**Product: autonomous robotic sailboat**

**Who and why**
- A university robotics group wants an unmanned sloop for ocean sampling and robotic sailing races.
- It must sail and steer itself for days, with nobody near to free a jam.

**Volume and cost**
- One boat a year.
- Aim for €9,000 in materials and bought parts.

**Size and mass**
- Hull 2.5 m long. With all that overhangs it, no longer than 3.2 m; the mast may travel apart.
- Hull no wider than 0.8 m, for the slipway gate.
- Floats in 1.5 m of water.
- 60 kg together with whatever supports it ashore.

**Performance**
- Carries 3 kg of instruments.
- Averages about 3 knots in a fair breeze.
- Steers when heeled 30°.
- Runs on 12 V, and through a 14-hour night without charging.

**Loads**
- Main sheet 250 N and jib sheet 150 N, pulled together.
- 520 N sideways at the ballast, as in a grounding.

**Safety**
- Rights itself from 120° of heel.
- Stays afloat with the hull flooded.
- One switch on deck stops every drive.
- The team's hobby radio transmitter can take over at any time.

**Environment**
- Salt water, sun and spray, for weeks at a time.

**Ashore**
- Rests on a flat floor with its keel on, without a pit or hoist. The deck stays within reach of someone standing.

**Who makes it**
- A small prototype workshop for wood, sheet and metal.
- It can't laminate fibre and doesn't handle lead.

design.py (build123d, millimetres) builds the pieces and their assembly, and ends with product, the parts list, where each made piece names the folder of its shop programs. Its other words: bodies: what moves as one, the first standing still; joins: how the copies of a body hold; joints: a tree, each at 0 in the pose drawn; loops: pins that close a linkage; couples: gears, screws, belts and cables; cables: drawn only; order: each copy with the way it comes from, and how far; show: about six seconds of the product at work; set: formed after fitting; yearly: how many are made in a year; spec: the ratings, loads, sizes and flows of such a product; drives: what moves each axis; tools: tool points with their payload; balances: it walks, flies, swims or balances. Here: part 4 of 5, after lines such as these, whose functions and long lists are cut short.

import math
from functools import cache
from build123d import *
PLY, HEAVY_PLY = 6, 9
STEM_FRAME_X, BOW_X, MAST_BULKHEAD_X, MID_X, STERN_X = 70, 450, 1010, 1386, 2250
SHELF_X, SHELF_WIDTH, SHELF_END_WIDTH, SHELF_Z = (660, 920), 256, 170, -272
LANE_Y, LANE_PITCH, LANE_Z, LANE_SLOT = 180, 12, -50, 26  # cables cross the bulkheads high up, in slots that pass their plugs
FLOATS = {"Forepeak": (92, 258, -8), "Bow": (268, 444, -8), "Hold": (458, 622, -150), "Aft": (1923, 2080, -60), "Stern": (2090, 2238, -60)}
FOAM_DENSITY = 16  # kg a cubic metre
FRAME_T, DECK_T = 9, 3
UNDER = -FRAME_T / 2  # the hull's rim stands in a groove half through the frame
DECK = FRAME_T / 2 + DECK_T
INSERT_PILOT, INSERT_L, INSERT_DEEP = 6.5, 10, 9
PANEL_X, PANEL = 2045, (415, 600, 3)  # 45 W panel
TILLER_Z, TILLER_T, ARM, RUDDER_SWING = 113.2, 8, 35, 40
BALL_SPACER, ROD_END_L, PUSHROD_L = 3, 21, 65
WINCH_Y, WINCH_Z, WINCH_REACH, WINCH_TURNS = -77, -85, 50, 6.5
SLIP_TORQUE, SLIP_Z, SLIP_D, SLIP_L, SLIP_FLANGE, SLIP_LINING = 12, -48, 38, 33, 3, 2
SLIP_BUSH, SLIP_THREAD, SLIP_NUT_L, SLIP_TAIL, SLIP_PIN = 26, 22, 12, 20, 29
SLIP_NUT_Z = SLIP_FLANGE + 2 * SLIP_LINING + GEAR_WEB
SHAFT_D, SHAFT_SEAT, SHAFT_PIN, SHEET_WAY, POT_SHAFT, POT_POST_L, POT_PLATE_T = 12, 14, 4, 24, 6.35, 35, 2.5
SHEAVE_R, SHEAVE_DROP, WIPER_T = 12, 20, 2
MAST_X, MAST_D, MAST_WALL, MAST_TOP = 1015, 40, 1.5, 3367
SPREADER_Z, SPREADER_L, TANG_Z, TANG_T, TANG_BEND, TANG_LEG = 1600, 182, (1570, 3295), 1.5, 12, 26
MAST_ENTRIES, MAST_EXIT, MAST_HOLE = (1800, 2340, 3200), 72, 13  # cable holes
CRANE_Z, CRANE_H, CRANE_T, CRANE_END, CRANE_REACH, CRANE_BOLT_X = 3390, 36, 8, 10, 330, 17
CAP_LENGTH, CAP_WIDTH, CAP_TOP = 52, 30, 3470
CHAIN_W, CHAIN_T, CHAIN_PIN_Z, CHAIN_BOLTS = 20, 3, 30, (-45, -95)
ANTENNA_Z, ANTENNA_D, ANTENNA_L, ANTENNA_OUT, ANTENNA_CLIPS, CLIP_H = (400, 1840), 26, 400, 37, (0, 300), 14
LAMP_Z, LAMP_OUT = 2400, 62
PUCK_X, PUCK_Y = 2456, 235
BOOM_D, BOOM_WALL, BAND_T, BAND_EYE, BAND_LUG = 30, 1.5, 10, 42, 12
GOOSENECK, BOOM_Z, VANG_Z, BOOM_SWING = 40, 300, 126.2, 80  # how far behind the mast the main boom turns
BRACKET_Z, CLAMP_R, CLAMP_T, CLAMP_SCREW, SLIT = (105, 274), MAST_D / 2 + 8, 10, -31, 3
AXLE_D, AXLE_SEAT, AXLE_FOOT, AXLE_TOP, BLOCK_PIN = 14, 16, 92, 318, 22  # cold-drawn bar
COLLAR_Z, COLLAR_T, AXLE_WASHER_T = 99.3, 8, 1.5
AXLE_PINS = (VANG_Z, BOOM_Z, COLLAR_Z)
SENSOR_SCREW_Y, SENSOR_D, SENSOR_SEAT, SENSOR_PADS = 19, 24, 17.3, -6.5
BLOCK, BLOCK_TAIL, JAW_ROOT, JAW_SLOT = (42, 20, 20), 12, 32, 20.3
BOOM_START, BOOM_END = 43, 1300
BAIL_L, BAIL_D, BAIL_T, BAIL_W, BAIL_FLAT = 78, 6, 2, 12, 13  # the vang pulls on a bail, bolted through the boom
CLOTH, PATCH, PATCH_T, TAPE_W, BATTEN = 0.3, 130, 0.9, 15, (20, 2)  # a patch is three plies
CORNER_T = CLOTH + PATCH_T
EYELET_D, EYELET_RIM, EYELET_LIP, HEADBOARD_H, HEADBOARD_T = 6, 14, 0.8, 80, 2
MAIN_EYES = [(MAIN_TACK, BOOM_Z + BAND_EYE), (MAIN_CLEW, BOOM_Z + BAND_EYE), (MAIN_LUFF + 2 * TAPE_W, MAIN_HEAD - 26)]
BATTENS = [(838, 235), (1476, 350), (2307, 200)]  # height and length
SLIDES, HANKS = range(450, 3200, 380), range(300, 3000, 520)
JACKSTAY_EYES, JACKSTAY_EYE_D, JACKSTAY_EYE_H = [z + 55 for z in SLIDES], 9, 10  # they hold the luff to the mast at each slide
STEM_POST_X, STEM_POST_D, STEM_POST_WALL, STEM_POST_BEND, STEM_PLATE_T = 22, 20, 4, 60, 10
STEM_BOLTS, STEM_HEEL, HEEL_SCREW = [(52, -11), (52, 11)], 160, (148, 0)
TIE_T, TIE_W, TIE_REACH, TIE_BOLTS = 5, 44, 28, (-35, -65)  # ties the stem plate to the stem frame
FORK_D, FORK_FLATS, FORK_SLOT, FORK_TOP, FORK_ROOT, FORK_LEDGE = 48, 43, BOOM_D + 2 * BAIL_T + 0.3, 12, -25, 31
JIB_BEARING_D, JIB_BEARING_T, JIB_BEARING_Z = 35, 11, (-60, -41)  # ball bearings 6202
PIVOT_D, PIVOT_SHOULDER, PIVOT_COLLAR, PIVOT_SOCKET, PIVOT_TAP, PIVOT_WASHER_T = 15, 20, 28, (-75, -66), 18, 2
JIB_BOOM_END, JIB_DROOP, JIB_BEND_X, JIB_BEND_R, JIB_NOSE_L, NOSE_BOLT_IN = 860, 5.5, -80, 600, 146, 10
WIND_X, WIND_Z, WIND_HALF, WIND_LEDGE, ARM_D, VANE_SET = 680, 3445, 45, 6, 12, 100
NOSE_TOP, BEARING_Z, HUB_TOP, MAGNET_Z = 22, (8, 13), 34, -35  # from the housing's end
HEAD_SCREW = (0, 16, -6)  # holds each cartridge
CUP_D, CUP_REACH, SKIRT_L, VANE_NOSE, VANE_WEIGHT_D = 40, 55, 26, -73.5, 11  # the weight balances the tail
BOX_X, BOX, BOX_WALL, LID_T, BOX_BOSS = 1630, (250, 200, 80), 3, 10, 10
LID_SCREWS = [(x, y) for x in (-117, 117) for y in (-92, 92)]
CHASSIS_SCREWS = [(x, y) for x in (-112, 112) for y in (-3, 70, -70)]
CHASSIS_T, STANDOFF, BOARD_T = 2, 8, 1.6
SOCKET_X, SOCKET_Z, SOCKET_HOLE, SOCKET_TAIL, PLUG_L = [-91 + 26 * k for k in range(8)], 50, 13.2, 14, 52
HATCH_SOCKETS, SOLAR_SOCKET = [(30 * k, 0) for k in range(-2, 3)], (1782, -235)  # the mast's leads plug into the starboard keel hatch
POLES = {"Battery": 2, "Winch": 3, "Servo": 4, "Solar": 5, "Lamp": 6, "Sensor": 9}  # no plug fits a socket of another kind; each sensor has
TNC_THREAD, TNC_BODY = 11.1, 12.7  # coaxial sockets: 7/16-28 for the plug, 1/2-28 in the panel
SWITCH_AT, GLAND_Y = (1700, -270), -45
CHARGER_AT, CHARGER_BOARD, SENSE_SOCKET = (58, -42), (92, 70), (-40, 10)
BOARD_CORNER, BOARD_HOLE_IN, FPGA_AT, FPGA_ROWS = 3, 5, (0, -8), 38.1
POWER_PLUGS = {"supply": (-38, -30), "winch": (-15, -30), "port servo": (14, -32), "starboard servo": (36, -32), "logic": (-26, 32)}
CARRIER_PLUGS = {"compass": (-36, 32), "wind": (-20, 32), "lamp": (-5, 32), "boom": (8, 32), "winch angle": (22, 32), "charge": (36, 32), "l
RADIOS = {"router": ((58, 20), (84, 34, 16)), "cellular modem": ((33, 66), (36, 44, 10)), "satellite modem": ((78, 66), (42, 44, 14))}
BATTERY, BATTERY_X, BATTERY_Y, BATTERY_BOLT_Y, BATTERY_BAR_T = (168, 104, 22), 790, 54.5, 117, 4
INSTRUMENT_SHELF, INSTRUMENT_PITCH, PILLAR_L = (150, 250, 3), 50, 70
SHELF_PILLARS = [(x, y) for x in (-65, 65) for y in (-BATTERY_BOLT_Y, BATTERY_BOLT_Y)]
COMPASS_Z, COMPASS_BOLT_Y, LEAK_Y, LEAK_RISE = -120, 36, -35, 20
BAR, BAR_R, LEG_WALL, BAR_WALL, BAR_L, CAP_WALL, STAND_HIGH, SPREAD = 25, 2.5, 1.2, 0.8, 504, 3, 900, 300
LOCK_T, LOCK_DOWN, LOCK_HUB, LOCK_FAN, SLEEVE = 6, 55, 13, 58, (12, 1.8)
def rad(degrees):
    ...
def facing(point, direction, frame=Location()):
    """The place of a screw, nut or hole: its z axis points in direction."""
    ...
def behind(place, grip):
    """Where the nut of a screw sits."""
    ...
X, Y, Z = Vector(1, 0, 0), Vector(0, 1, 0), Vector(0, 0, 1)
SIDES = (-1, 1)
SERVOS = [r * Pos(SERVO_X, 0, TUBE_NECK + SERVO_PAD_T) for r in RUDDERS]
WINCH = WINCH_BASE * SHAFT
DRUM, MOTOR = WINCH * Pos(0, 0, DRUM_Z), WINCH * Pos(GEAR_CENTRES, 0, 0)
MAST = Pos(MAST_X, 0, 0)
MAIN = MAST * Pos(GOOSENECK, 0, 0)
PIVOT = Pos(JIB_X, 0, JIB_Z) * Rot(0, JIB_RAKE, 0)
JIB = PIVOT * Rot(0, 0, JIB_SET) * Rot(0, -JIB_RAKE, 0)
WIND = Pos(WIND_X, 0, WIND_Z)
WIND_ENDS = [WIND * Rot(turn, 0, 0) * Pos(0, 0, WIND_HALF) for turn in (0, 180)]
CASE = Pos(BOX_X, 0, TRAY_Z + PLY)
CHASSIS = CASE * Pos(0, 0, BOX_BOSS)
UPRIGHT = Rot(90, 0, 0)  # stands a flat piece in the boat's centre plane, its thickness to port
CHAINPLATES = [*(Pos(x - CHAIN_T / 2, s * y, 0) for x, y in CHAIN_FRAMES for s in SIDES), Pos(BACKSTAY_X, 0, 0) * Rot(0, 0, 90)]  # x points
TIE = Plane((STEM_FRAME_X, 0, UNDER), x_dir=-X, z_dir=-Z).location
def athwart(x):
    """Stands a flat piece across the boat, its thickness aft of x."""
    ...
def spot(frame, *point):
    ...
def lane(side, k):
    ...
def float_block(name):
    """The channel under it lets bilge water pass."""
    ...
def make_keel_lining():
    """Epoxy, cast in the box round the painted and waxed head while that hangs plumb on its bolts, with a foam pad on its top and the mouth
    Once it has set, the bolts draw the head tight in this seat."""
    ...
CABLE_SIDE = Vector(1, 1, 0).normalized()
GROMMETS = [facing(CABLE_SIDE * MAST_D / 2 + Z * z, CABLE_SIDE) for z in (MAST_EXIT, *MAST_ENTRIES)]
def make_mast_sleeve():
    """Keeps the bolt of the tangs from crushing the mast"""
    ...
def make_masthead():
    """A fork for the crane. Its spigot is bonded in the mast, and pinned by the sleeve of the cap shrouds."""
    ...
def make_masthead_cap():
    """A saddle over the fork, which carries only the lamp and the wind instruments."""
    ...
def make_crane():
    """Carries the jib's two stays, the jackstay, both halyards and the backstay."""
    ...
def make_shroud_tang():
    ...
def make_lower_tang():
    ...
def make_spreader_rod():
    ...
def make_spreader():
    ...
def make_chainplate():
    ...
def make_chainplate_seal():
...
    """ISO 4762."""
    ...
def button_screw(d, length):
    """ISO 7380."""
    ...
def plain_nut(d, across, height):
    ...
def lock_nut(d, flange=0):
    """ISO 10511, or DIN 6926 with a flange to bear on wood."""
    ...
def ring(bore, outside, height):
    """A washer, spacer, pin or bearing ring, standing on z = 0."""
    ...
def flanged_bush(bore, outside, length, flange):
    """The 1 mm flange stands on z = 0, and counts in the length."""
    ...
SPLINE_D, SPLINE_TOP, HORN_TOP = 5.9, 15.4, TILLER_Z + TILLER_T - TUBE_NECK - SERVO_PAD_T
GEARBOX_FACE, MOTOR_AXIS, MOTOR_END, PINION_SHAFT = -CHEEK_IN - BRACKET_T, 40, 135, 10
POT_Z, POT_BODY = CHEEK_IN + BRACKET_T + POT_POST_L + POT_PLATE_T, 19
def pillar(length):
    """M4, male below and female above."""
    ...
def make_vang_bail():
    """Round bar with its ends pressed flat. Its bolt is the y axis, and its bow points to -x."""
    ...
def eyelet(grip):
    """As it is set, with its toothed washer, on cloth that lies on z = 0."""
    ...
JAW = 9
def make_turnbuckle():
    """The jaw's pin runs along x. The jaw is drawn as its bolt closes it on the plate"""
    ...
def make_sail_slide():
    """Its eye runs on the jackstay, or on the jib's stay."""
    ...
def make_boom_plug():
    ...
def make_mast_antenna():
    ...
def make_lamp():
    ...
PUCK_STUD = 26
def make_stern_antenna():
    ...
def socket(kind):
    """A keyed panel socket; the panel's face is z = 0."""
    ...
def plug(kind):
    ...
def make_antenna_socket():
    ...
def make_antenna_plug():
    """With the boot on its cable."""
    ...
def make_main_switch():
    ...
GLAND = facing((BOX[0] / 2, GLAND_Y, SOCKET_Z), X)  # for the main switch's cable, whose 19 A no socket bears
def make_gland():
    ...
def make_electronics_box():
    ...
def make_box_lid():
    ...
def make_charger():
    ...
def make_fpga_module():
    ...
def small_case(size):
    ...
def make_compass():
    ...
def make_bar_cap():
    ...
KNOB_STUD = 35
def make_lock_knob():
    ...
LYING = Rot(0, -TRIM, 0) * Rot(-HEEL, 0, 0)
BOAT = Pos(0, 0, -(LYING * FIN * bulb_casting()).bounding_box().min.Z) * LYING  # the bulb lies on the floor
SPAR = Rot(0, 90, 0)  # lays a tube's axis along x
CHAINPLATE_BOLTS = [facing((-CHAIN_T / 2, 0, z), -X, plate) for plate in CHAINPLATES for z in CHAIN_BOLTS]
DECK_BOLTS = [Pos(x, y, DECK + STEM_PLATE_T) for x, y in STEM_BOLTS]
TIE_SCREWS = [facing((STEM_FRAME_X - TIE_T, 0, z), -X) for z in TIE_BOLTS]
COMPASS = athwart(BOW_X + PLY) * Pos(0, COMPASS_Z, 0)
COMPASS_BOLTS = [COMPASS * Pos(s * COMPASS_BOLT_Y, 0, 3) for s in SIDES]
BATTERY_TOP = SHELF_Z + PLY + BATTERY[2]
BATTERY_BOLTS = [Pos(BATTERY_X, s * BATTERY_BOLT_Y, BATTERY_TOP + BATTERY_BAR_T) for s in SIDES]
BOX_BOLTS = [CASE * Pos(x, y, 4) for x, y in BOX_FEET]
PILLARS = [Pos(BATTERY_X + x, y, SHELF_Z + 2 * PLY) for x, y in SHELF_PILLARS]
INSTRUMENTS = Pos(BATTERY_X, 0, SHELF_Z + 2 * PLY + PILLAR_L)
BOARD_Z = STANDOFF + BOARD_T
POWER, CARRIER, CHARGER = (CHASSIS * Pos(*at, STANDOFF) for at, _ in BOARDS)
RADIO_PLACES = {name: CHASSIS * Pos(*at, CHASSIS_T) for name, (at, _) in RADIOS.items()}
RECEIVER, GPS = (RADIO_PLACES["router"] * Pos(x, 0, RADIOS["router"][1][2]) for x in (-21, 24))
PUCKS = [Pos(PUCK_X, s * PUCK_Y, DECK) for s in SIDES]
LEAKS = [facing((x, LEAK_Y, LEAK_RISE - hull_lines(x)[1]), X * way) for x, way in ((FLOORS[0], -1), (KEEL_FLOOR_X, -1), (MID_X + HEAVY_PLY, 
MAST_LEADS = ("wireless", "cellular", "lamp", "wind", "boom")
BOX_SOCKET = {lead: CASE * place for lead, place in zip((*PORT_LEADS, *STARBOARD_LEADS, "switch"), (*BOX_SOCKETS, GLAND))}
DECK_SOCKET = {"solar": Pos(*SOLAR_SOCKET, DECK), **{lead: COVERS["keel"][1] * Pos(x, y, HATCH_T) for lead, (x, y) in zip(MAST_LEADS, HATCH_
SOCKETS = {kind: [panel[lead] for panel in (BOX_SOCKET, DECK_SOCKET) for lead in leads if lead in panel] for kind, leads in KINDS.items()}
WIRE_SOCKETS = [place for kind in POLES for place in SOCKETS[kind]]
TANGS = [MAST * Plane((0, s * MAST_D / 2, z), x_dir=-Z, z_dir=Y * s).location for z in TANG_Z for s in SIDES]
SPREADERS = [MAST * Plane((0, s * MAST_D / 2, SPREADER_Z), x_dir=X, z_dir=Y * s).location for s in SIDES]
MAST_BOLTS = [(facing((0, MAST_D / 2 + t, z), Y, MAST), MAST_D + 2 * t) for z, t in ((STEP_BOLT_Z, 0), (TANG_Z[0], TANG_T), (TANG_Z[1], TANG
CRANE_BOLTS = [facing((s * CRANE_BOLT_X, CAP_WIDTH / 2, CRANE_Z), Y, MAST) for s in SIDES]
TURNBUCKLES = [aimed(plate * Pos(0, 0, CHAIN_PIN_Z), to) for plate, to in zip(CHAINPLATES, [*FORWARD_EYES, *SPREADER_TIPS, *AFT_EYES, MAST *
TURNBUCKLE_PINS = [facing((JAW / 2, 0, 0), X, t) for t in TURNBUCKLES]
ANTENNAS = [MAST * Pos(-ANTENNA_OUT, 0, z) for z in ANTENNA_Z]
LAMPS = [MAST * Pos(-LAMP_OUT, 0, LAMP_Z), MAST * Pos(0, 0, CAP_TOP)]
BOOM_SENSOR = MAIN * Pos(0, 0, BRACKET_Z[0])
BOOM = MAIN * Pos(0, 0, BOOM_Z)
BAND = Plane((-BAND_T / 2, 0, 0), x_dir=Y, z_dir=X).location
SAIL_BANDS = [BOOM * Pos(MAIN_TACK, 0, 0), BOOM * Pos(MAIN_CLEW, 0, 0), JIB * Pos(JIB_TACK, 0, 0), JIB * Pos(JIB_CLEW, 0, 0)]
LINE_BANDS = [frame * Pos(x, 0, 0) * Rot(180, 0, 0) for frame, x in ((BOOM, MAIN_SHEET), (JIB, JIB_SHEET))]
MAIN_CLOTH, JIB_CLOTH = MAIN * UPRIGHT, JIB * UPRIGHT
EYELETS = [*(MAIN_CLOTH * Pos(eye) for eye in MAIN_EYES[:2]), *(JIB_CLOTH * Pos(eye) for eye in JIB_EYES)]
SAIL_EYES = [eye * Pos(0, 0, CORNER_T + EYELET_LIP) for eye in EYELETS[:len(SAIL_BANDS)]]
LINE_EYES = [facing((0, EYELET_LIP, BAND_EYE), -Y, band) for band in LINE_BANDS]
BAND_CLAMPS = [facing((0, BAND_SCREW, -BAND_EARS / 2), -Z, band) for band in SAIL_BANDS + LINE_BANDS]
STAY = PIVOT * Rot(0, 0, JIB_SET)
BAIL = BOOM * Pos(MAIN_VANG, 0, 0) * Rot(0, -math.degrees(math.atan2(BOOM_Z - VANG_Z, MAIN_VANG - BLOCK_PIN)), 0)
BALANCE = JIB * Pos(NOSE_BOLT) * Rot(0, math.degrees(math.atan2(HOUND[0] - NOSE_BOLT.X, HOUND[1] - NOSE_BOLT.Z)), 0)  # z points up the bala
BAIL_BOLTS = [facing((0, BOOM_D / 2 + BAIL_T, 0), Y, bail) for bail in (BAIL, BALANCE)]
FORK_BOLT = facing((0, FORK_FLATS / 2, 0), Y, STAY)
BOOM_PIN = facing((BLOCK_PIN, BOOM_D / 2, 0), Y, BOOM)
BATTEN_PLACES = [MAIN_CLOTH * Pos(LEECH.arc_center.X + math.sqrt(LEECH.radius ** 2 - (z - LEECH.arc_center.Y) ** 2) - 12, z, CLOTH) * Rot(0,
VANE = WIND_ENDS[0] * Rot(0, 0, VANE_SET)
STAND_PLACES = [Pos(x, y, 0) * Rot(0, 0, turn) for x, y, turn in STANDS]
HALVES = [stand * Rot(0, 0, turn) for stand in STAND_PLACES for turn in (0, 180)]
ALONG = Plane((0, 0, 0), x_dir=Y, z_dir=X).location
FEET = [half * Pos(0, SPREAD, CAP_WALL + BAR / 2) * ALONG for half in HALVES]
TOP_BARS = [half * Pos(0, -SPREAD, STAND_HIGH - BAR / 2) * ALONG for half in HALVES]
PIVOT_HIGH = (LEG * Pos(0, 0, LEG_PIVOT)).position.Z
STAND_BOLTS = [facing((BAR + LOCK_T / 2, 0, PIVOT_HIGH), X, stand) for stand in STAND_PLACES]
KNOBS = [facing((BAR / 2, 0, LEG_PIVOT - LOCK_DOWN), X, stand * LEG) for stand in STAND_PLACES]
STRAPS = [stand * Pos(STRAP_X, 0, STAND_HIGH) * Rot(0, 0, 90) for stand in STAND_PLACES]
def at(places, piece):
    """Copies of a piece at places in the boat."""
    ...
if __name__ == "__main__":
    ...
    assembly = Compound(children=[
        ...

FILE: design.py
        *at([MAST * g for g in GROMMETS], flanged_bush(10, MAST_HOLE - 0.06, 5.5, 17)),  # Mast grommet
        *at([b for b, _ in MAST_BOLTS], cap_screw(5, 50)),  # Mast bolt
        *at([behind(b, grip) for b, grip in MAST_BOLTS], lock_nut(5)),  # Mast nut
        BOAT * MAST * make_masthead(),  # Masthead-1
        BOAT * MAST * make_masthead_cap(),  # Masthead cap-1
        BOAT * MAST * Pos(0, CRANE_T / 2, CRANE_Z) * UPRIGHT * make_crane(),  # Crane-1
        *at(CRANE_BOLTS, cap_screw(5, 40)),  # Crane bolt
        *at([behind(b, CAP_WIDTH) for b in CRANE_BOLTS], lock_nut(5)),  # Crane nut
        *at([facing((0, 0, z), Y, MAST) for z in TANG_Z], make_mast_sleeve()),  # Mast sleeve
        *at(TANGS[:2], make_lower_tang()),  # Lower tang
        *at(TANGS[2:], make_shroud_tang()),  # Shroud tang
        BOAT * facing((0, 0, SPREADER_Z), Y, MAST) * make_spreader_rod(),  # Spreader rod-1
        *at(SPREADERS, make_spreader()),  # Spreader
        *at([p * athwart(-CHAIN_T / 2) for p in CHAINPLATES], make_chainplate()),  # Chainplate
        *at([p * Pos(0, 0, DECK) for p in CHAINPLATES], make_chainplate_seal()),  # Chainplate seal
        *at(CHAINPLATE_BOLTS, cap_screw(5, 20)),  # Chainplate bolt
        *at([behind(b, CHAIN_T + HEAVY_PLY) for b in CHAINPLATE_BOLTS], lock_nut(5, 11.8)),  # Chainplate nut
        *at(TURNBUCKLES, make_turnbuckle()),  # Turnbuckle
        *at(TURNBUCKLE_PINS, cap_screw(4, 16)),  # Turnbuckle bolt
        *at([behind(p, JAW) for p in TURNBUCKLE_PINS], lock_nut(4)),  # Turnbuckle nut
        *at([MAST * Pos(0, 0, z + dz) for z in ANTENNA_Z for dz in ANTENNA_CLIPS], make_antenna_clip()),  # Antenna clip
        *at([MAST * Pos(0, 0, z) for z in JACKSTAY_EYES], make_jackstay_eye()),  # Jackstay eye
        *at(ANTENNAS, make_mast_antenna()),  # Mast antenna
        BOAT * MAST * Pos(0, 0, LAMP_Z) * make_lamp_bracket(),  # Lamp bracket-1
        BOAT * LAMPS[0] * make_lamp(),  # Green lamp-1
        BOAT * LAMPS[1] * make_lamp(),  # Masthead lamp-1

        *at([MAST * Pos(0, 0, z) for z in BRACKET_Z], make_gooseneck_bracket()),  # Gooseneck bracket
        *at([*(facing((CLAMP_SCREW, -10, z + CLAMP_T / 2), -Y, MAST) for z in BRACKET_Z), *BAND_CLAMPS], cap_screw(4, 20)),  # Clamp screw
        *at([facing((0, CLAMP_R, z + CLAMP_T / 2), Y, MAST) for z in BRACKET_Z], cap_screw(5, 10)),  # Locating screw
        *at([MAIN * Pos(0, 0, z + CLAMP_T) for z in BRACKET_Z], flanged_bush(AXLE_D, AXLE_SEAT + 0.06, 10, 22)),  # Gooseneck bush
        BOAT * MAIN * make_gooseneck_axle(),  # Gooseneck axle-1
        *at([MAIN * Pos(0, 0, z) for z in (VANG_Z, BOOM_Z)], make_gooseneck_block()),  # Gooseneck block
        BOAT * MAIN * Pos(0, 0, COLLAR_Z) * make_axle_collar(),  # Axle collar-1
        BOAT * MAIN * Pos(0, 0, COLLAR_Z + COLLAR_T / 2) * ring(AXLE_D + 0.2, 22, AXLE_WASHER_T),  # Axle washer-1
        *at([facing((0, -BLOCK[1] / 2, z), Y, MAIN) for z in AXLE_PINS], ring(1.8, 3, BLOCK[1])),  # Block pin
        BOAT * BOOM * SPAR * make_boom_jaw(),  # Boom jaw-1
        BOAT * BOOM_PIN * cap_screw(5, 40),  # Boom bolt-1
        BOAT * behind(BOOM_PIN, BOOM_D) * lock_nut(5),  # Boom nut-1
        BOAT * BOOM * SPAR * make_main_boom(),  # Main boom-1
        BOAT * BAIL * make_vang_bail(),  # Vang bail-1
        *at([stay * SPAR for stay in (STAY, BALANCE)], make_vang_bail()),  # Stay bail
        *at(BAIL_BOLTS, cap_screw(5, 45)),  # Bail bolt
        *at([behind(b, BOOM_D + 2 * BAIL_T) for b in BAIL_BOLTS], lock_nut(5)),  # Bail nut
        *at([BOOM * SPAR * Pos(0, 0, BOOM_END), JIB * SPAR * Pos(0, 0, JIB_BOOM_END)], make_boom_plug()),  # Boom plug
        *at([band * BAND for band in SAIL_BANDS + LINE_BANDS], make_boom_band()),  # Boom band
        *at(SAIL_EYES, ring(4.3, 12, 1)),  # Sail washer
        *at([*(e * Pos(0, 0, 1) for e in SAIL_EYES), *LINE_EYES], cap_screw(4, 16)),  # Band screw
        BOAT * BOOM_SENSOR * make_boom_sensor_housing(),  # Boom sensor housing-1
        *at([behind(BOOM_SENSOR * Pos(0, s * SENSOR_SCREW_Y, 0), 4) for s in SIDES], cap_screw(3, 12)),  # Sensor screw
        *at([BOOM_SENSOR * Pos(0, 0, -SENSOR_SEAT), WIND * Pos(0, 0, WIND_LEDGE) * Rot(0, 0, -90)], make_angle_board()),  # Angle board
        *at([MAIN * Pos(0, 0, AXLE_FOOT), *(end * Pos(0, 0, MAGNET_Z) for end in WIND_ENDS)], ring(0, 6, 3)),  # Magnet

        BOAT * MAIN_CLOTH * make_mainsail(),  # Mainsail-1
        BOAT * MAIN_CLOTH * Pos(0, 0, CLOTH) * make_main_tack_patch(),  # Main tack patch-1
        BOAT * MAIN_CLOTH * Pos(0, 0, CLOTH) * make_main_clew_patch(),  # Main clew patch-1
        BOAT * MAIN_CLOTH * Pos(0, 0, CLOTH) * make_main_head_patch(),  # Main head patch-1
        BOAT * MAIN_CLOTH * Pos(0, 0, -CLOTH) * make_main_luff_tape(),  # Main luff tape-1
        BOAT * MAIN_CLOTH * Pos(0, 0, -HEADBOARD_T) * make_headboard(),  # Headboard-1
        BOAT * MAIN_CLOTH * Pos(*MAIN_EYES[2], -HEADBOARD_T) * eyelet(CORNER_T + HEADBOARD_T),  # Head eyelet-1
        *at(EYELETS, eyelet(CORNER_T)),  # Eyelet
        BOAT * BATTEN_PLACES[0] * batten(0),  # Lower batten-1
        BOAT * BATTEN_PLACES[1] * batten(1),  # Middle batten-1
        BOAT * BATTEN_PLACES[2] * batten(2),  # Upper batten-1
        *at([MAIN * Pos(0, 0, z) for z in SLIDES], make_sail_slide()),  # Sail slide
        BOAT * JIB_CLOTH * make_jib(),  # Jib-1
        BOAT * JIB_CLOTH * Pos(0, 0, CLOTH) * make_jib_tack_patch(),  # Jib tack patch-1
        BOAT * JIB_CLOTH * Pos(0, 0, CLOTH) * make_jib_clew_patch(),  # Jib clew patch-1
        BOAT * JIB_CLOTH * Pos(0, 0, CLOTH) * make_jib_head_patch(),  # Jib head patch-1
        BOAT * JIB_CLOTH * Pos(0, 0, -CLOTH) * make_jib_luff_tape(),  # Jib luff tape-1
        *at([STAY * Pos(0, 0, z) for z in HANKS], make_sail_slide()),  # Jib hank

        BOAT * Pos(0, 0, DECK) * make_stem_plate(),  # Stem plate-1
        BOAT * TIE * make_stem_tie(),  # Stem tie-1
        *at(TIE_SCREWS, cap_screw(5, 25)),  # Tie bolt
        *at([behind(b, TIE_T + HEAVY_PLY) for b in TIE_SCREWS], lock_nut(5, 11.8)),  # Tie nut
        *at(DECK_BOLTS, button_screw(5, 30)),  # Deck bolt
        BOAT * Pos(*HEEL_SCREW, DECK + STEM_PLATE_T) * button_screw(4, 20),  # Heel screw-1
        BOAT * make_stem_post(),  # Stem post-1
        BOAT * PIVOT * make_jib_pivot(),  # Jib pivot-1
        BOAT * PIVOT * make_pivot_spacer(),  # Pivot spacer-1
        BOAT * PIVOT * Pos(0, 0, PIVOT_TOP) * ring(8.4, 24, PIVOT_WASHER_T),  # Pivot washer-1
        BOAT * PIVOT * Pos(0, 0, PIVOT_TOP + PIVOT_WASHER_T) * button_screw(8, 16),  # Pivot screw-1
        *at([PIVOT * Pos(0, 0, z) for z in JIB_BEARING_Z], ring(25.5, JIB_BEARING_D, JIB_BEARING_T)),  # Jib bearing outer ring
        *at([PIVOT * Pos(0, 0, z) for z in JIB_BEARING_Z], ring(PIVOT_D, 25, JIB_BEARING_T)),  # Jib bearing inner ring
        BOAT * STAY * make_jib_hub(),  # Jib hub-1
        BOAT * JIB * make_jib_boom(),  # Jib boom-1
        BOAT * FORK_BOLT * cap_screw(5, 50),  # Fork bolt-1
        BOAT * behind(FORK_BOLT, FORK_FLATS) * lock_nut(5),  # Fork nut-1
        BOAT * JIB * JIB_NOSE * Rot(0, -90, 0) * make_jib_counterweight(),  # Jib counterweight-1

        BOAT * WIND * SPAR * make_wind_arm(),  # Wind arm-1
        BOAT * WIND * make_wind_housing(),  # Wind housing-1
        BOAT * behind(WIND, WIND_LEDGE) * Rot(0, 0, -90) * make_hall_board(),  # Hall board-1
        *at(WIND_ENDS, make_bearing_cartridge()),  # Bearing cartridge
        *at([facing(HEAD_SCREW, Y, end) for end in WIND_ENDS], button_screw(3, 8)),  # Cartridge screw
        *at([end * Pos(0, 0, z) for end in WIND_ENDS for z in BEARING_Z], ring(7.4, 13, 5)),  # Bearing outer ring
        *at([end * Pos(0, 0, z) for end in WIND_ENDS for z in BEARING_Z], ring(4, 6.9, 5)),  # Bearing inner ring
        *at(WIND_ENDS, make_wind_spindle()),  # Wind spindle
        BOAT * VANE * make_wind_vane(),  # Wind vane-1
        BOAT * facing((VANE_NOSE, 0, HUB_TOP - 6), -X, VANE) * make_vane_weight(),  # Vane weight-1
        BOAT * WIND_ENDS[1] * make_cup_rotor(),  # Cup rotor-1
        *at([end * Pos(0, 0, HUB_TOP) for end in WIND_ENDS], lock_nut(4)),  # Spindle nut

        *at([Pos(BATTERY_X, s * BATTERY_Y, SHELF_Z + PLY) for s in SIDES], small_case(BATTERY)),  # Battery
        BOAT * Pos(BATTERY_X, 0, BATTERY_TOP) * make_battery_bar(),  # Battery bar-1
        *at(BATTERY_BOLTS, cap_screw(4, 25)),  # Battery bolt
        *at(PILLARS, pillar(PILLAR_L)),  # Shelf pillar
        BOAT * INSTRUMENTS * make_instrument_shelf(),  # Instrument shelf-1
        *at([INSTRUMENTS * Pos(x, y, INSTRUMENT_SHELF[2]) for x, y in SHELF_PILLARS], button_screw(4, 10)),  # Shelf screw
        BOAT * CASE * make_electronics_box(),  # Electronics box-1
        BOAT * CASE * Pos(0, 0, BOX[2]) * make_box_lid(),  # Box lid-1
        *at([CASE * Pos(x, y, BOX[2] + LID_T) for x, y in LID_SCREWS], button_screw(4, 20)),  # Lid screw
        *at(BOX_BOLTS, cap_screw(4, 10)),  # Box bolt
        BOAT * CASE * GLAND * make_gland(),  # Gland-1
        BOAT * behind(CASE * GLAND, BOX_WALL) * plain_nut(12, 17, 4),  # Gland nut-1
        BOAT * CHASSIS * make_chassis_plate(),  # Chassis plate-1
        *at([CHASSIS * Pos(x, y, CHASSIS_T) for x, y in CHASSIS_SCREWS], button_screw(3, 8)),  # Chassis screw
        *at([CHASSIS * Pos(x, y, 0) for x, y in STANDOFFS], ring(3, 4.2, STANDOFF)),  # Standoff
        *at([CHASSIS * Pos(x, y, BOARD_Z) for x, y in STANDOFFS], button_screw(3, 6)),  # Board screw
        BOAT * POWER * make_power_board(),  # Power board-1
        BOAT * CARRIER * make_carrier_board(),  # Carrier board-1
        BOAT * CARRIER * Pos(*FPGA_AT, BOARD_T) * make_fpga_module(),  # FPGA module-1
        BOAT * CHARGER * make_charger(),  # Charger-1
        BOAT * RADIO_PLACES["router"] * small_case(RADIOS["router"][1]),  # Router-1
        BOAT * RADIO_PLACES["cellular modem"] * small_case(RADIOS["cellular modem"][1]),  # Cellular modem-1
        BOAT * RADIO_PLACES["satellite modem"] * small_case(RADIOS["satellite modem"][1]),  # Satellite modem-1
        BOAT * RECEIVER * small_case((40, 26, 12)),  # Hobby receiver-1
        BOAT * GPS * small_case((32, 26, 8)),  # GPS receiver-1
        *at(SOCKETS["Battery"], socket("Battery")),  # Battery socket
        *at(SOCKETS["Battery"], plug("Battery")),  # Battery plug
        *at(SOCKETS["Winch"], socket("Winch")),  # Winch socket
        *at(SOCKETS["Winch"], plug("Winch")),  # Winch plug
        *at(SOCKETS["Servo"], socket("Servo")),  # Servo socket
        *at(SOCKETS["Servo"], plug("Servo")),  # Servo plug
        *at(SOCKETS["Solar"], socket("Solar")),  # Solar socket
        *at(SOCKETS["Solar"], plug("Solar")),  # Solar plug
        *at(SOCKETS["Lamp"], socket("Lamp")),  # Lamp socket
        *at(SOCKETS["Lamp"], plug("Lamp")),  # Lamp plug
        *at(SOCKETS["Sensor"], socket("Sensor")),  # Sensor socket
        *at(SOCKETS["Sensor"], plug("Sensor")),  # Sensor plug
        *at([behind(s, BOX_WALL) for s in WIRE_SOCKETS], plain_nut(13, 17, 4)),  # Socket nut
        *at(SOCKETS["Antenna"], make_antenna_socket()),  # Antenna socket
        *at(SOCKETS["Antenna"], make_antenna_plug()),  # Antenna plug
        *at([behind(s, BOX_WALL) for s in SOCKETS["Antenna"]], plain_nut(TNC_BODY, 16, 3)),  # Antenna nut
        BOAT * Pos(*SWITCH_AT, DECK) * make_main_switch(),  # Main switch-1
        *at(PUCKS, make_stern_antenna()),  # Stern antenna
        *at([behind(Pos(*SWITCH_AT, DECK), DECK_T), *(behind(p, DECK - UNDER) for p in PUCKS)], plain_nut(13, 17, 4)),  # Panel nut
        BOAT * COMPASS * make_compass(),  # Compass-1
        *at(COMPASS_BOLTS, cap_screw(4, 10)),  # Compass bolt
        *at(LEAKS, small_case((20, 20, 8))),  # Leak sensor

        *[half * LEG * leg for leg in [make_stand_leg()] for half in HALVES],  # Stand leg
        *[facing((0, 0, LEG_PIVOT), X, half * LEG) * sleeve for sleeve in [make_leg_sleeve()] for half in HALVES],  # Leg sleeve
        *[place * bar for bar in [make_stand_bar()] for place in FEET + TOP_BARS],  # Stand bar
        *[facing((0, 0, s * BAR_L / 2), Z * s, bar) * cap for cap in [make_bar_cap()] for bar in FEET + TOP_BARS for s in SIDES],  # Bar cap
        *[stand * Pos(-LOCK_T / 2, 0, PIVOT_HIGH) * ALONG * plate for plate in [make_lock_plate()] for stand in STAND_PLACES],  # Lock plate
        *[bolt * cap_screw(8, 70) for bolt in STAND_BOLTS],  # Stand bolt
        *[behind(bolt, 2 * BAR + LOCK_T) * lock_nut(8) for bolt in STAND_BOLTS],  # Stand nut
        *[place * knob for knob in [make_lock_knob()] for place in KNOBS],  # Lock knob
        STRAPS[0] * make_bow_strap(),  # Bow strap-1
        STRAPS[1] * make_stern_strap(),  # Stern strap-1
    ])


# ================================================================ pieces
ALU, SHEET_ALU, STAINLESS, ACETAL, STEEL = "aluminium 6061-T6", "aluminium 5052-H32", "stainless steel 316", "acetal (POM)", "mild steel S235"
WHITE, BLACK, ORANGE = "#f2f1ea", "#1c1c1c", "#f4560c"
MADE = [("ASA", f"{WHITE} plastic", "Hull, Fore hatch, Mid hatch, Aft hatch, Keel hatch, Socket hatch"),
        ("plywood", "birch", "Stem frame, Bow bulkhead, Mast bulkhead, Mid bulkhead, Stern bulkhead, Transom knee, Keel floor, Fore shelf floor, Aft shelf floor, Fore tray floor, Aft tray floor, "
                             "Bow rib, Mid rib, Aft rib, Battery shelf, Battery fence, Electronics tray"),
        ("plywood", "#3a3a36 paint", "Fore deck frame, Aft deck frame"),
        ("plywood", f"{WHITE} paint", "Fore deck, Aft deck"),
        ("foam", "black rubber", "Fore gasket, Mid gasket, Aft gasket, Keel gasket"),
        ("rubber EPDM", "black rubber", "Chainplate seal, Sheet wiper"),
        ("mahogany", f"{ORANGE} paint", "Rudder blade"),
        (ALU, f"{ORANGE} paint", "Port fin shell, Starboard fin shell"),
        ("cast steel", f"{BLACK} paint", "Bulb"),
        ("PA12", f"{WHITE} paint", "Keel box, Port tube collar, Starboard tube collar"),
        ("PA12", "white plastic", "Drum guard, Main sheet hood, Jib sheet hood, Main tube hanger, Jib tube hanger"),
        ("PVC", "light grey plastic", "Main sheet tube, Jib sheet tube, Main return tube, Jib return tube"),
        ("PET", "black plastic", "Keel shim"),
        ("PA12", "black plastic", "Masthead cap, Antenna clip, Jackstay eye, Lamp bracket, Boom sensor housing, Wind housing, Wind vane, Cup rotor"),
        (STAINLESS, "stainless steel", "Keel dowel, Keel plate, Rudder stock, Winch shaft, Shroud tang, Lower tang, Mast sleeve, Spreader rod, Spreader, Chainplate, Gooseneck axle, Axle collar, "
                                       "Stem plate, Stem tie, Stem post, Jib pivot, Pivot spacer, Jib counterweight, Wind spindle, Vane weight"),
        (ALU, "aluminium", "Rudder tube, Tiller, Pot coupling, Post base, Sheet post, Mast step, Crane, Gooseneck bracket, Gooseneck block, Battery bar"),
        (ALU, f"{BLACK} paint", "Mast, Main boom, Jib boom, Flagstaff, Wind arm"),
        (ALU, "black anodised aluminium", "Masthead, Boom jaw, Boom band, Jib hub, Bearing cartridge, Fairlead"),
        ("aluminium 7075-T6", "black anodised aluminium", "Winch gear"),
        (SHEET_ALU, "aluminium", "Servo plate, Winch bracket, Pot plate, Chassis plate, Instrument shelf"),
        (ACETAL, "white plastic", "Rudder bush, Servo pad, Winch drum, Headboard, Tenon sleeve"),
        ("fabric", "#f1efe0 fabric", "Mainsail, Main tack patch, Main clew patch, Main head patch, Main luff tape, Jib, Jib tack patch, Jib clew patch, Jib head patch, Jib luff tape"),
        ("fabric", "#d8321e fabric", "Flag"),
        ("fabric", "#2a6fc9 fabric", "Bow strap, Stern strap"),
        ("structural steel S355", f"{BLACK} paint", "Stand leg"),
        (STEEL, f"{BLACK} paint", "Stand bar, Lock plate"),
        (STEEL, "blackened steel", "Leg sleeve"),
        ("FR4", "green", "Power board, Carrier board, Angle board, Hall board")]
# Screws and nuts are A4. Those without a lock nut go in with threadlocker, and the bulb's are faired over
STANDARD = {"ISO4762 M3x12": "Sensor screw", "ISO4762 M3x16": "Ball screw", "ISO4762 M4x10": "Tiller screw, Box bolt, Compass bolt", "ISO4762 M4x16": "Servo plate bolt, Turnbuckle bolt, Band screw",
            "ISO4762 M4x20": "Clamp screw", "ISO4762 M4x25": "Battery bolt", "ISO4762 M5x10": "Locating screw", "ISO4762 M5x16": "Anode screw",
            "ISO4762 M5x20": "Bracket bolt, Motor bolt, Chainplate bolt", "ISO4762 M5x25": "Tie bolt",
            "ISO4762 M5x40": "Crane bolt, Boom bolt", "ISO4762 M5x45": "Bail bolt", "ISO4762 M5x50": "Mast bolt, Fork bolt", "ISO4762 M8x40": "Bulb bolt", "ISO4762 M8x70": "Stand bolt", "ISO4762 M8x110": "Keel bolt",
            "ISO7380 M3x6": "Board screw", "ISO7380 M3x8": "Horn screw, Chassis screw, Cartridge screw", "ISO7380 M3x10": "Servo screw", "ISO7380 M4x10": "Pot plate screw, Shelf screw", "ISO7380 M4x12": "Panel screw",
            "ISO7380 M4x16": "Hatch screw, Step screw", "ISO7380 M4x20": "Lid screw, Heel screw", "ISO7380 M4x25": "Post bolt, Block bolt", "ISO7380 M5x30": "Deck bolt", "ISO7380 M8x16": "Pivot screw",
            "ISO10511 M4": "Turnbuckle nut, Spindle nut", "ISO7040 M5": "Motor nut, Mast nut, Crane nut, Boom nut, Bail nut, Fork nut", "ISO7040 M8": "Stand nut", "ISO4035 M3": "Pushrod nut",
            "ISO4026 M4x5": "Coupling screw", "ISO2338 3x16": "Blade pin", f"ROD M3x{PUSHROD_L}": "Pushrod", "TAPPING 2.9x13": "Guard screw", "STANDOFF M3x8": "Standoff", "GLAND M12": "Gland"}


def thread(male, d, start, end, pitch=None, frame=Location()):
    """A thread along the frame's z axis."""
    return {"male": male, "d": d, "pitch": pitch or THREAD_PITCH[d], "from": list((frame * Pos(0, 0, start)).position), "to": list((frame * Pos(0, 0, end)).position)}


SERVO, ROD_END = "digital hobby servo, standard size, metal gears, 7.4 V, 3.2 N m stalled at 4 A", "stainless rod end, female M3, bore 3"
WINDOW_MOTOR = "window-lift worm gear motor 12 V 60 rpm, 4 N m, 9 N m stalled at 12 A, self-locking, with thermal cut-out and pinion of 10 teeth, module 2"
POT = "ten-turn potentiometer 10k, shaft 6.35"
BEARING, JIB_BEARING = "stainless ball bearing 624-ZZ, 4 x 13 x 5, lightly oiled", "stainless ball bearing 6202-2RS, 15 x 35 x 11"
CONTACT_AMPS = {2: 13, 3: 13, 4: 5, 5: 5, 6: 5, 9: 3}
ENCLOSURE = "sealed enclosure 250 x 200 x 90 with gasket, IP67, holes cut by its maker"
# pieces, what they are sold as, material, finish, grams and threads
UNITS = [("Deck insert, Inner insert", "closed-end screw-in insert for wood, M4, 10 long", "brass", "brass", 2, thread(True, 8, 0, -INSERT_L, -2.5), thread(False, 4, 0, -INSERT_DEEP)),
         ("Servo plate nut, Post nut, Block nut", "flanged lock nut DIN 6926 M4, A4", STAINLESS, "stainless steel", 1.3, thread(False, 4, 0, 5)),
         ("Bracket nut, Chainplate nut, Tie nut", "flanged lock nut DIN 6926 M5, A4", STAINLESS, "stainless steel", 2.1, thread(False, 5, 0, 6.2)),
         ("Tiller washer, Sail washer, Block washer", "large washer ISO 7093 M4, A4", STAINLESS, "stainless steel", 0.8),
         ("Axle washer", "plain-bearing thrust washer 14 x 22 x 1.5, plastic", "filled PA6", "dark grey plastic", 0.5),
         ("Thrust washer", "PTFE washer 12.2 x 27 x 1", "PTFE", "white plastic", 1.1),
         ("Lip seal", "rotary shaft seal 12 x 22 x 7, type A, nbr", "rubber NBR", "black rubber", 4),
         ("Bearing outer ring", BEARING, STAINLESS, "stainless steel", 2.2),
         ("Bearing inner ring", BEARING, STAINLESS, "stainless steel", 0.9),
         ("Mast grommet", "rubber cable grommet for a 13 mm hole, bore 10", "rubber EPDM", "black rubber", 0.6),
         ("Magnet", "diametrically magnetised disc magnet 6 x 3, nickel-plated", "steel", "nickel", 0.64),
         ("Jib bearing outer ring", JIB_BEARING, STAINLESS, "stainless steel", 29),
         ("Jib bearing inner ring", JIB_BEARING, STAINLESS, "stainless steel", 16),
         ("Pivot washer", "large washer ISO 7093 M8, A4", STAINLESS, "stainless steel", 6.3),
         ("Anode", "zinc disc anode 40 x 10, for a screw M5", "zinc", "zinc", 82),
         ("Keel lining", "pourable epoxy chocking resin", "epoxy resin", "dark grey plastic", round(1.2e-3 * make_keel_lining().volume)),
         *((f"{name} float", f"rigid buoyancy block, closed-cell EPS of {FOAM_DENSITY} kg/m3, {end - start} thick, trimmed to fit", "expanded polystyrene", "white plastic", round(FOAM_DENSITY * 1e-6 * float_block(name).volume))
           for name, (start, end, _) in FLOATS.items()),
         ("Gland nut", "lock nut M12 x 1.5 for a cable gland", "PA6", "black plastic", 0.6, thread(False, 12, 0, 4, 1.5)),
         ("Servo case", SERVO, "plastic", "black plastic", 63.8),
         ("Servo output", SERVO, "steel", "brass", 1.2, thread(False, 3, SPLINE_TOP, SPLINE_TOP - 6)),
         ("Servo horn", "aluminium servo arm, 25 teeth, 35 mm", "aluminium", "aluminium", 6, thread(False, 3, HORN_TOP, HORN_TOP - 6, frame=Pos(0, ARM))),
         ("Rod end", ROD_END, STAINLESS, "stainless steel", 4.5, thread(False, 3, 0, -10, frame=facing((ROD_END_L, 0, 0), X))),
         ("Rod end ball", ROD_END, STAINLESS, "stainless steel", 1.5),
         ("Ball spacer", "aluminium round spacer M3 x 3, plain, outside 6", "aluminium", "aluminium", 0.2),
         ("Winch motor", WINDOW_MOTOR, "steel", "zinc steel", 560),
         ("Winch pinion", WINDOW_MOTOR, "steel", "steel", 50),
         ("Drum pin", "slotted spring pin ISO 8752 4 x 40, stainless", "stainless spring steel", "stainless steel", 2.5),
         ("Gear pin", "slotted spring pin ISO 8752 4 x 20, stainless", "stainless spring steel", "stainless steel", 1.2),

         ("Slip hub", "hub of a friction torque limiter, size 38, 2 to 20 N m, bore 12 with pin hole", STAINLESS, "stainless steel", 85, thread(True, SLIP_THREAD, SLIP_NUT_Z - 0.5, SLIP_NUT_Z + SLIP_NUT_L, 1)),
         ("Slip lining", "friction lining 38 x 26 x 2 for the torque limiter", "phenolic laminate", "dark grey plastic", 2),
         ("Slip nut", f"pressure ring, disc springs and locking nut for the torque limiter, set to {SLIP_TORQUE} N m", STAINLESS, "stainless steel", 48, thread(False, SLIP_THREAD, 0, SLIP_NUT_L, 1)),
         ("Block pin", "slotted spring pin ISO 8752 3 x 20, stainless", "stainless spring steel", "stainless steel", 0.7),
         ("Vang bail, Stay bail", "boom bail for a 30 mm spar, cold-drawn bar 6, flat ends 12 x 2", STAINLESS, "stainless steel", 42),
         ("Winch bush", "flanged plain bush 12 x 14 x 6, flange 20, plastic", "filled PA6", "dark grey plastic", 0.6),
         ("Gooseneck bush", "flanged plain bush 14 x 16 x 10, flange 22, plastic", "filled PA6", "dark grey plastic", 0.9),
         ("Pot post", "brass pillar M4 x 35, male and female", "brass", "brass", 12, thread(True, 4, 0, -6), thread(False, 4, POT_POST_L, POT_POST_L - 10)),
         ("Shelf pillar", f"stainless pillar M4 x {PILLAR_L}, male and female", STAINLESS, "stainless steel", 23, thread(True, 4, 0, -6), thread(False, 4, PILLAR_L, PILLAR_L - 10)),
         ("Potentiometer", POT, "plastic", "#2450a0 plastic", 17, thread(True, 9.5, 0, -8, 0.79)),
         ("Pot shaft", POT, "steel", "steel", 6),
         ("Pot nut", "panel nut 3/8-32", "brass", "nickel", 1.4, thread(False, 9.5, 0, 2.4, 0.79)),
         ("Sheet block", "high-load upright lead block, 24 mm sheave, working load 2500 N", STAINLESS, "stainless steel", 42),
         ("Turning block", "high-load double cheek block, 24 mm sheaves, working load 2500 N", STAINLESS, "stainless steel", 62),
         ("Turnbuckle", "rigging screw M4, toggle jaw and eye, with lock nuts", STAINLESS, "stainless steel", 42),
         ("Sail slide, Jib hank", "sew-on luff slide for 2 mm wire", "PA6", "white plastic", 1.5),
         ("Eyelet, Head eyelet", "spur eyelet with toothed washer, bore 5, rim 14", STAINLESS, "stainless steel", 1.2),
         *((f"{name} batten", f"glass-fibre sail batten 20 x 2, {length} long", "glass fibre", f"{WHITE} plastic", round(0.075 * length)) for name, (_, length) in zip(("Lower", "Middle", "Upper"), BATTENS)),
         ("Boom plug", "domed PVC plug for 30 mm round tube", "PVC", "black plastic", 4),
         ("Bar cap", "ferrule for 25 mm square tube", "PVC", "black plastic", 10),
         ("Lock knob", "star knob 50, stud M8 x 35", "PA6", "black plastic", 48, thread(True, 8, 0, -KNOB_STUD)),
         ("Mast antenna", "marine rod antenna 400 mm, 0.8 to 2.5 GHz", "glass fibre", f"{WHITE} plastic", 110),
         ("Stern antenna", "through-deck antenna, 1.6 GHz", "ASA", "black plastic", 95, thread(True, 13, 0, -PUCK_STUD, 1)),
         ("Green lamp", "all-round LED lamp, green, 12 V 1 W", "PC", "#2fae4e plastic", 55),
         ("Masthead lamp", "all-round LED lamp, white, 12 V 1 W", "PC", "#d8dad6 plastic", 55),
         ("Solar panel", "marine solar laminate 45 W, 18 V, 600 x 415", "laminate", "#16203c plastic", 1200),
         ("Battery", "sealed lithium-ion pack 14.4 V 95 Wh, IP67, with socket, protection circuit and thermistor", "plastic", "black plastic", 660),
         ("Charger", "solar charger and supply module for two packs, 12 V 20 A out, with sense outputs", "FR4", "green plastic", 90),
         ("FPGA module", "FPGA processor module, 32 MB, 3.3 V 1 W", "FR4", "green plastic", 30),
         ("Router", "wireless LAN bridge module 5 V 1.5 W", "plastic", "dark grey plastic", 45),
         ("Cellular modem", "cellular modem 5 V 1 W", "steel", "nickel", 20),
         ("Satellite modem", "short-message satellite modem 5 V 1 W", "aluminium", "aluminium", 30),
         ("Hobby receiver", "hobby radio receiver 5 V 0.1 W", "plastic", "black plastic", 12),
         ("GPS receiver", "GPS receiver module 5 V 0.2 W", "steel", "nickel", 10),
         ("Compass", "tilt-compensated compass 5 V 0.1 W, potted", "plastic", "black plastic", 60),
         ("Leak sensor", "bilge water sensor 5 V", "plastic", "black plastic", 5),
         ("Electronics box", ENCLOSURE, "PC", "light grey plastic", 480, *(thread(False, 3, BOX_BOSS, BOX_BOSS - 7, frame=Pos(p)) for p in CHASSIS_SCREWS),
          *(thread(False, 4, BOX[2], BOX[2] - 12, frame=Pos(p)) for p in LID_SCREWS)),
         ("Box lid", "lid with gasket for the sealed enclosure", "PC", "clear", 210),
         *((f"{kind} socket", f"sealed panel socket with flange gasket, 13 mm, keyed, IP68, {poles} poles of {CONTACT_AMPS[poles]} A", "PA6", "black plastic", 5, thread(True, 13, 0, -10, 1), thread(True, 13, 3, 11, 1))
           for kind, poles in POLES.items()),
         *((f"{kind} plug", f"sealed cable plug, 13 mm, keyed, IP68, {poles} poles of {CONTACT_AMPS[poles]} A", "PA6", "black plastic", 11, thread(False, 13, 4, 11, 1)) for kind, poles in POLES.items()),
         ("Antenna socket", "TNC bulkhead socket with O-ring, 50 ohm, IP68", "brass", "nickel", 12, thread(True, TNC_BODY, 0, -10, 0.907), thread(True, TNC_THREAD, 3, 11, 0.907)),
         ("Antenna plug", "TNC crimp plug with boot, 50 ohm, IP68", "brass", "nickel", 13, thread(False, TNC_THREAD, 4, 11, 0.907)),
         ("Antenna nut", "panel nut 1/2-28", "brass", "nickel", 2.5, thread(False, TNC_BODY, 0, 3, 0.907)),
         ("Socket nut, Panel nut", "panel nut M13 x 1", "brass", "nickel", 3, thread(False, 13, 0, 4, 1)),
         ("Main switch", "sealed toggle switch with boot, 20 A 12 V", "plastic", "black rubber", 28, thread(True, 13, 0, -12, 1))]


# ================================================================ helpers for joints, cables and order
def copies(name, *numbers):
    return [f"{name}-{n}" for n in numbers or (1,)]


def first(name, count, start=1):
    return copies(name, *range(start, start + count))


def one_of(names):
    return [f"{name}-1" for name in names.split(", ")]


def joined(kind, these, those):
    """Pairs the copies off; where one list is shorter, each of its copies takes an equal share of the other."""
    count = max(len(these), len(those))
    return [[these[k * len(these) // count], those[k * len(those) // count], kind] for k in range(count)]


def heading(frame, way):
    return [round(v, 5) for v in spot(frame, way) - frame.position]


def hinge(name, on, moves, frame, **words):
    return {"name": name, "type": "hinge", "on": on, "moves": moves, "at": list((BOAT * frame).position), "axis": heading(BOAT * frame, Z), **words}


def cable(d, finish, *points, ends=("hull", "hull"), bend=4.0):
    """A cable through points of the boat, its corners rounded to so many diameters."""
    points = [Vector(p) for p in points]
    ways = [(b - a).normalized() for a, b in zip(points, points[1:])]
    run = [(ends[0], points[0], ways[0])]
    for corner, a, b in zip(points[1:], ways, ways[1:]):
        reach = max(bend * d * math.tan(rad(a.get_angle(b)) / 2), 2 * d)
        run += [("hull" if ends[0] != ends[1] else ends[0], corner + way * shift, way) for way, shift in ((a, -reach), (b, reach))]
    run.append((ends[1], points[-1], ways[-1]))
    return {"d": d, "finish": finish, "through": [[body, list(spot(BOAT, p)), heading(BOAT, way)] for body, p, way in run]}


def put(these, way=None, travel=40, frame=Location(), boat=BOAT):
    """A step: the copies, or a group, come from a direction of the frame."""
    return {"put": [these] if isinstance(these, str) else these, **({"from": heading(boat * frame, way), "travel": travel} if way else {})}


def put_along(these, *moves):
    """A step of several straight moves in the boat's frame, from the copies' place outward."""
    return {"put": these, "path": [list(spot(LYING, move)) for move in moves]}


def each(name, places, travel, start=1, boat=BOAT):
    """Steps for copies that come in along their own z axes; those that are parallel share a step."""
    steps = {}
    for number, place in enumerate(places, start):
        steps.setdefault(tuple(heading(boat * place, Z)), []).append(f"{name}-{number}")
    return [{"put": these, "from": list(way), "travel": travel} for way, these in steps.items()]


def bolted(bolt, nut, places, travel, start=1, boat=BOAT):
    return [*each(bolt, places, travel, start, boat), *each(nut, [behind(p, 0) for p in places], 16, start, boat)]


def group(name, steps, way, travel, frame=Location(), boat=BOAT):
    return [{"group": name, "steps": steps}, put(f"@{name}", way, travel, frame, boat)]


# ================================================================ wiring and rigging
SIDE_NAMES = ("port", "starboard")
LEAD, WIRE, BRAID = "black rubber", "stainless steel", f"{WHITE} fabric"


def from_box(name, y, z=LANE_Z):
    """Out of the box's plug to a lane, and up the hull's side."""
    start = spot(BOX_SOCKET[name], 0, 0, PLUG_L)
    return [start, (start.X, y, start.Z), (start.X, y, z)]


def from_below(name, z):
    tail = spot(DECK_SOCKET[name], 0, 0, -SOCKET_TAIL)
    return [(tail.X, tail.Y, z), tail]


def from_deck(name):
    return [spot(DECK_SOCKET[name], 0, 0, z) for z in (PLUG_L, PLUG_L + 36)]


def up_the_mast(name, entry, depth, side):
    """From a deck plug into the mast's foot, up its far wall clear of the cross bolts, and out again; it is drawn up by its bare upper end."""
    def point(out, z):
        return spot(MAST, CABLE_SIDE * out + Z.cross(CABLE_SIDE) * (2.2 * side) + Z * z)
    level = MAST_EXIT + (2.2 if depth < 12 else -2.2)
    return [*from_deck(name), point(40, level), point(-depth, level), point(-depth, entry), point(36, entry)]


def in_box(d, start, end):
    """From a socket's tail or a board's plug, over the boards, and down to another."""
    high = spot(CASE, 0, 0, SOCKET_Z).Z
    def leg(place):
        if isinstance(place, str):
            return [spot(BOX_SOCKET[place], 0, 0, -depth) for depth in (SOCKET_TAIL, SOCKET_TAIL + 14)]
        return [place, Vector(place.X, place.Y, high + 12)]
    return cable(d, "red rubber" if d > 2 else LEAD, *leg(start), *leg(end)[::-1], bend=3.3)


ON_POWER = {name: spot(POWER, *p, BOARD_T) for name, p in POWER_PLUGS.items()}
ON_CARRIER = {name: spot(CARRIER, *p, BOARD_T) for name, p in CARRIER_PLUGS.items()}
ON_CHARGER = dict(zip(("port battery", "starboard battery", "switch", "solar"), (spot(CHARGER, x, -27, BOARD_T + 10) for x in (-27, -9, 9, 27))))
ON_RADIO = {"wireless": spot(RADIO_PLACES["router"], 4, 0, RADIOS["router"][1][2]), "cellular": spot(RADIO_PLACES["cellular modem"], 0, -12, RADIOS["cellular modem"][1][2]),
            "satellite": spot(RADIO_PLACES["satellite modem"], 0, -12, RADIOS["satellite modem"][1][2]), "GPS": spot(GPS, 0, 0, 8), "receiver": spot(RECEIVER, 8, 0, 12)}
MOTOR_TERMINAL, POT_TERMINAL = spot(MOTOR, MOTOR_END, MOTOR_AXIS, GEARBOX_FACE - 20), spot(WINCH, 16, 0, POT_Z + 10)
BATTERY_END, BATTERY_MIDDLE = BATTERY_X + BATTERY[0] / 2, BATTERY_TOP - BATTERY[2] / 2
JUNCTION = Vector(PANEL_X - PANEL[0] / 2 + 2, SOLAR_SOCKET[1] + 30, DECK + PANEL[2] + 6)
X_OF = {name: place.position.X for name, place in BOX_SOCKET.items()}


def wiring():
    gland = spot(BOX_SOCKET["switch"], 0, 0, 55)
    leads = [cable(5, LEAD, *from_box(f"{name} battery", lane(-1, k)), (x, lane(-1, k), LANE_Z), (x, lane(-1, k), -150), (x, s * BATTERY_Y, -150), (x, s * BATTERY_Y, BATTERY_MIDDLE),
                   (BATTERY_END, s * BATTERY_Y, BATTERY_MIDDLE)) for k, (name, s, x) in enumerate(zip(SIDE_NAMES, SIDES, (965, 945)))]
    leads += [cable(5, LEAD, *from_box("winch", lane(-1, 1), MOTOR_TERMINAL.Z), (X_OF["winch"], MOTOR_TERMINAL.Y, MOTOR_TERMINAL.Z), MOTOR_TERMINAL),
              cable(3, LEAD, *from_box("winch angle", -LANE_Y, WINCH_Z), (X_OF["winch angle"], POT_TERMINAL.Y, WINCH_Z), POT_TERMINAL),
              cable(6, LEAD, spot(BOX_SOCKET["switch"], 0, 0, -SOCKET_TAIL), gland, (gland.X, -215, gland.Z), (gland.X, -215, -100), (*SWITCH_AT, -100), (*SWITCH_AT, DECK - 26)),
              cable(4, LEAD, *from_box("solar", SOLAR_SOCKET[1], -70), *from_below("solar", -70)),
              cable(4, LEAD, *from_deck("solar"), JUNCTION + (-27, 0, 79), JUNCTION - X * 27, JUNCTION),
              cable(4, LEAD, *from_box("compass", lane(1, 0)), (760, lane(1, 0), LANE_Z), (560, 0, COMPASS_Z), spot(COMPASS, 0, 0, 22))]
    y, (shelf, keel, mid, stern) = lane(-1, -1), (spot(leak, 0, 0, 38).X for leak in LEAKS)
    drops = [[(1300, y, LANE_Z), (keel, -90, -205), (shelf, -90, -205)], [(1300, y, LANE_Z), (keel, LEAK_Y, -205)], [(mid, y, LANE_Z), (mid, y, -240)], [(stern, y, LANE_Z), (stern, LEAK_Y, LANE_Z)]]
    leads += [cable(3, LEAD, *from_box("leak", y), *drop, spot(leak, 0, 0, 38), spot(leak, 0, 0, 8)) for drop, leak in zip(drops, LEAKS)]
    for name, s, servo, puck, antenna in zip(SIDE_NAMES, SIDES, SERVOS, PUCKS, ("satellite", "GPS")):
        turn = spot(servo, 40, s * 50, -22.7)
        leads += [cable(4, LEAD, *from_box(f"{name} servo", lane(s, 0)), (turn.X, lane(s, 0), LANE_Z), turn, spot(servo, 40, 0, -22.7), spot(servo, 10.1, 0, -22.7)),
                  cable(4, LEAD, *from_box(antenna, lane(s, 1)), (PUCK_X - 60, lane(s, 1), LANE_Z), spot(puck, 0, 0, LANE_Z - DECK), spot(puck, 0, 0, -PUCK_STUD))]
    for k, name in enumerate(MAST_LEADS[::-1], 1):
        leads.append(cable(4, LEAD, *from_box(name, lane(1, k)), (MID_X - 40, lane(1, k), LANE_Z), (DECK_SOCKET[name].position.X, lane(1, k), -34), *from_below(name, -34)))
    boom, antenna = DECK_SOCKET["boom"].position, [spot(a, 0, 0, -12) for a in ANTENNAS]
    cellular, green, white, wind = (up_the_mast(*way) for way in (("cellular", MAST_ENTRIES[0], 10.6, 1), ("lamp", MAST_ENTRIES[1], 10.6, -1), ("lamp", MAST_ENTRIES[2], 14, 1), ("wind", MAST_ENTRIES[2], 14, -1)))
    leads += [cable(3, LEAD, *from_deck("boom"), (boom.X, 70, 98), (boom.X, 70, 40), spot(MAIN, 0, 0, 40), spot(BOOM_SENSOR, 0, 0, -SENSOR_SEAT)),
              cable(3, LEAD, *from_deck("wireless"), spot(MAST, -10, 40, 98), spot(MAST, -10, 40, 320), antenna[0] - Z * 40, antenna[0]),
              cable(3, LEAD, *cellular, cellular[-1] - Z * 40, spot(MAST, -20, 30, MAST_ENTRIES[0] - 40), antenna[1] - Z * 45, antenna[1]),
              cable(3, LEAD, *green, green[-1] - Z * 40, spot(MAST, -30, 30, MAST_ENTRIES[1] - 40), spot(LAMPS[0], 0, 0, -70), spot(LAMPS[0], 0, 0, -12)),
              cable(3, LEAD, *white, spot(MAST, 22, 30, MAST_TOP), spot(LAMPS[1], 0, 44, 5), spot(LAMPS[1], 0, 20, 5)),
              cable(3, LEAD, *wind, spot(MAST, 27, 26, MAST_TOP), spot(MAST, 48, 30, WIND_Z), spot(MAST, 48, 0, WIND_Z), spot(WIND, 20, 0, 0), spot(WIND, SENSOR_PADS, 0, WIND_LEDGE - 1.5)),
              cable(2, LEAD, spot(WIND, SENSOR_PADS, 3.6, -WIND_LEDGE), spot(WIND, SENSOR_PADS, 3.6, WIND_LEDGE))]
    leads += [in_box(3, name, end) for name, end in (*ON_CHARGER.items(), ("switch", ON_POWER["supply"]), *((n, ON_POWER[n]) for n in ("winch", "port servo", "starboard servo")))]
    leads += [in_box(2, name, end) for name, end in (*ON_CARRIER.items(), ("leak", ON_CARRIER["compass"] + X * 4), *ON_RADIO.items()) if name in BOX_SOCKET]
    return leads + [in_box(2, ON_POWER["logic"], ON_CARRIER["logic"]), in_box(2, spot(CHARGER, *SENSE_SOCKET, BOARD_T + 6), ON_CARRIER["charge"]),
                    *(in_box(1.5, ON_CARRIER["radios"], end + Y * 8) for end in ON_RADIO.values())]


def round_sheave(block, z, flare=0):
    """The corners of a line's half turn on a turning block, from port to starboard."""
    beyond = math.copysign(SHEAVE_R, block.position.X - MID_X)
    return [spot(block, beyond, y, z) for y in (-SHEAVE_R, SHEAVE_R * (1 - math.tan(rad(flare))))]
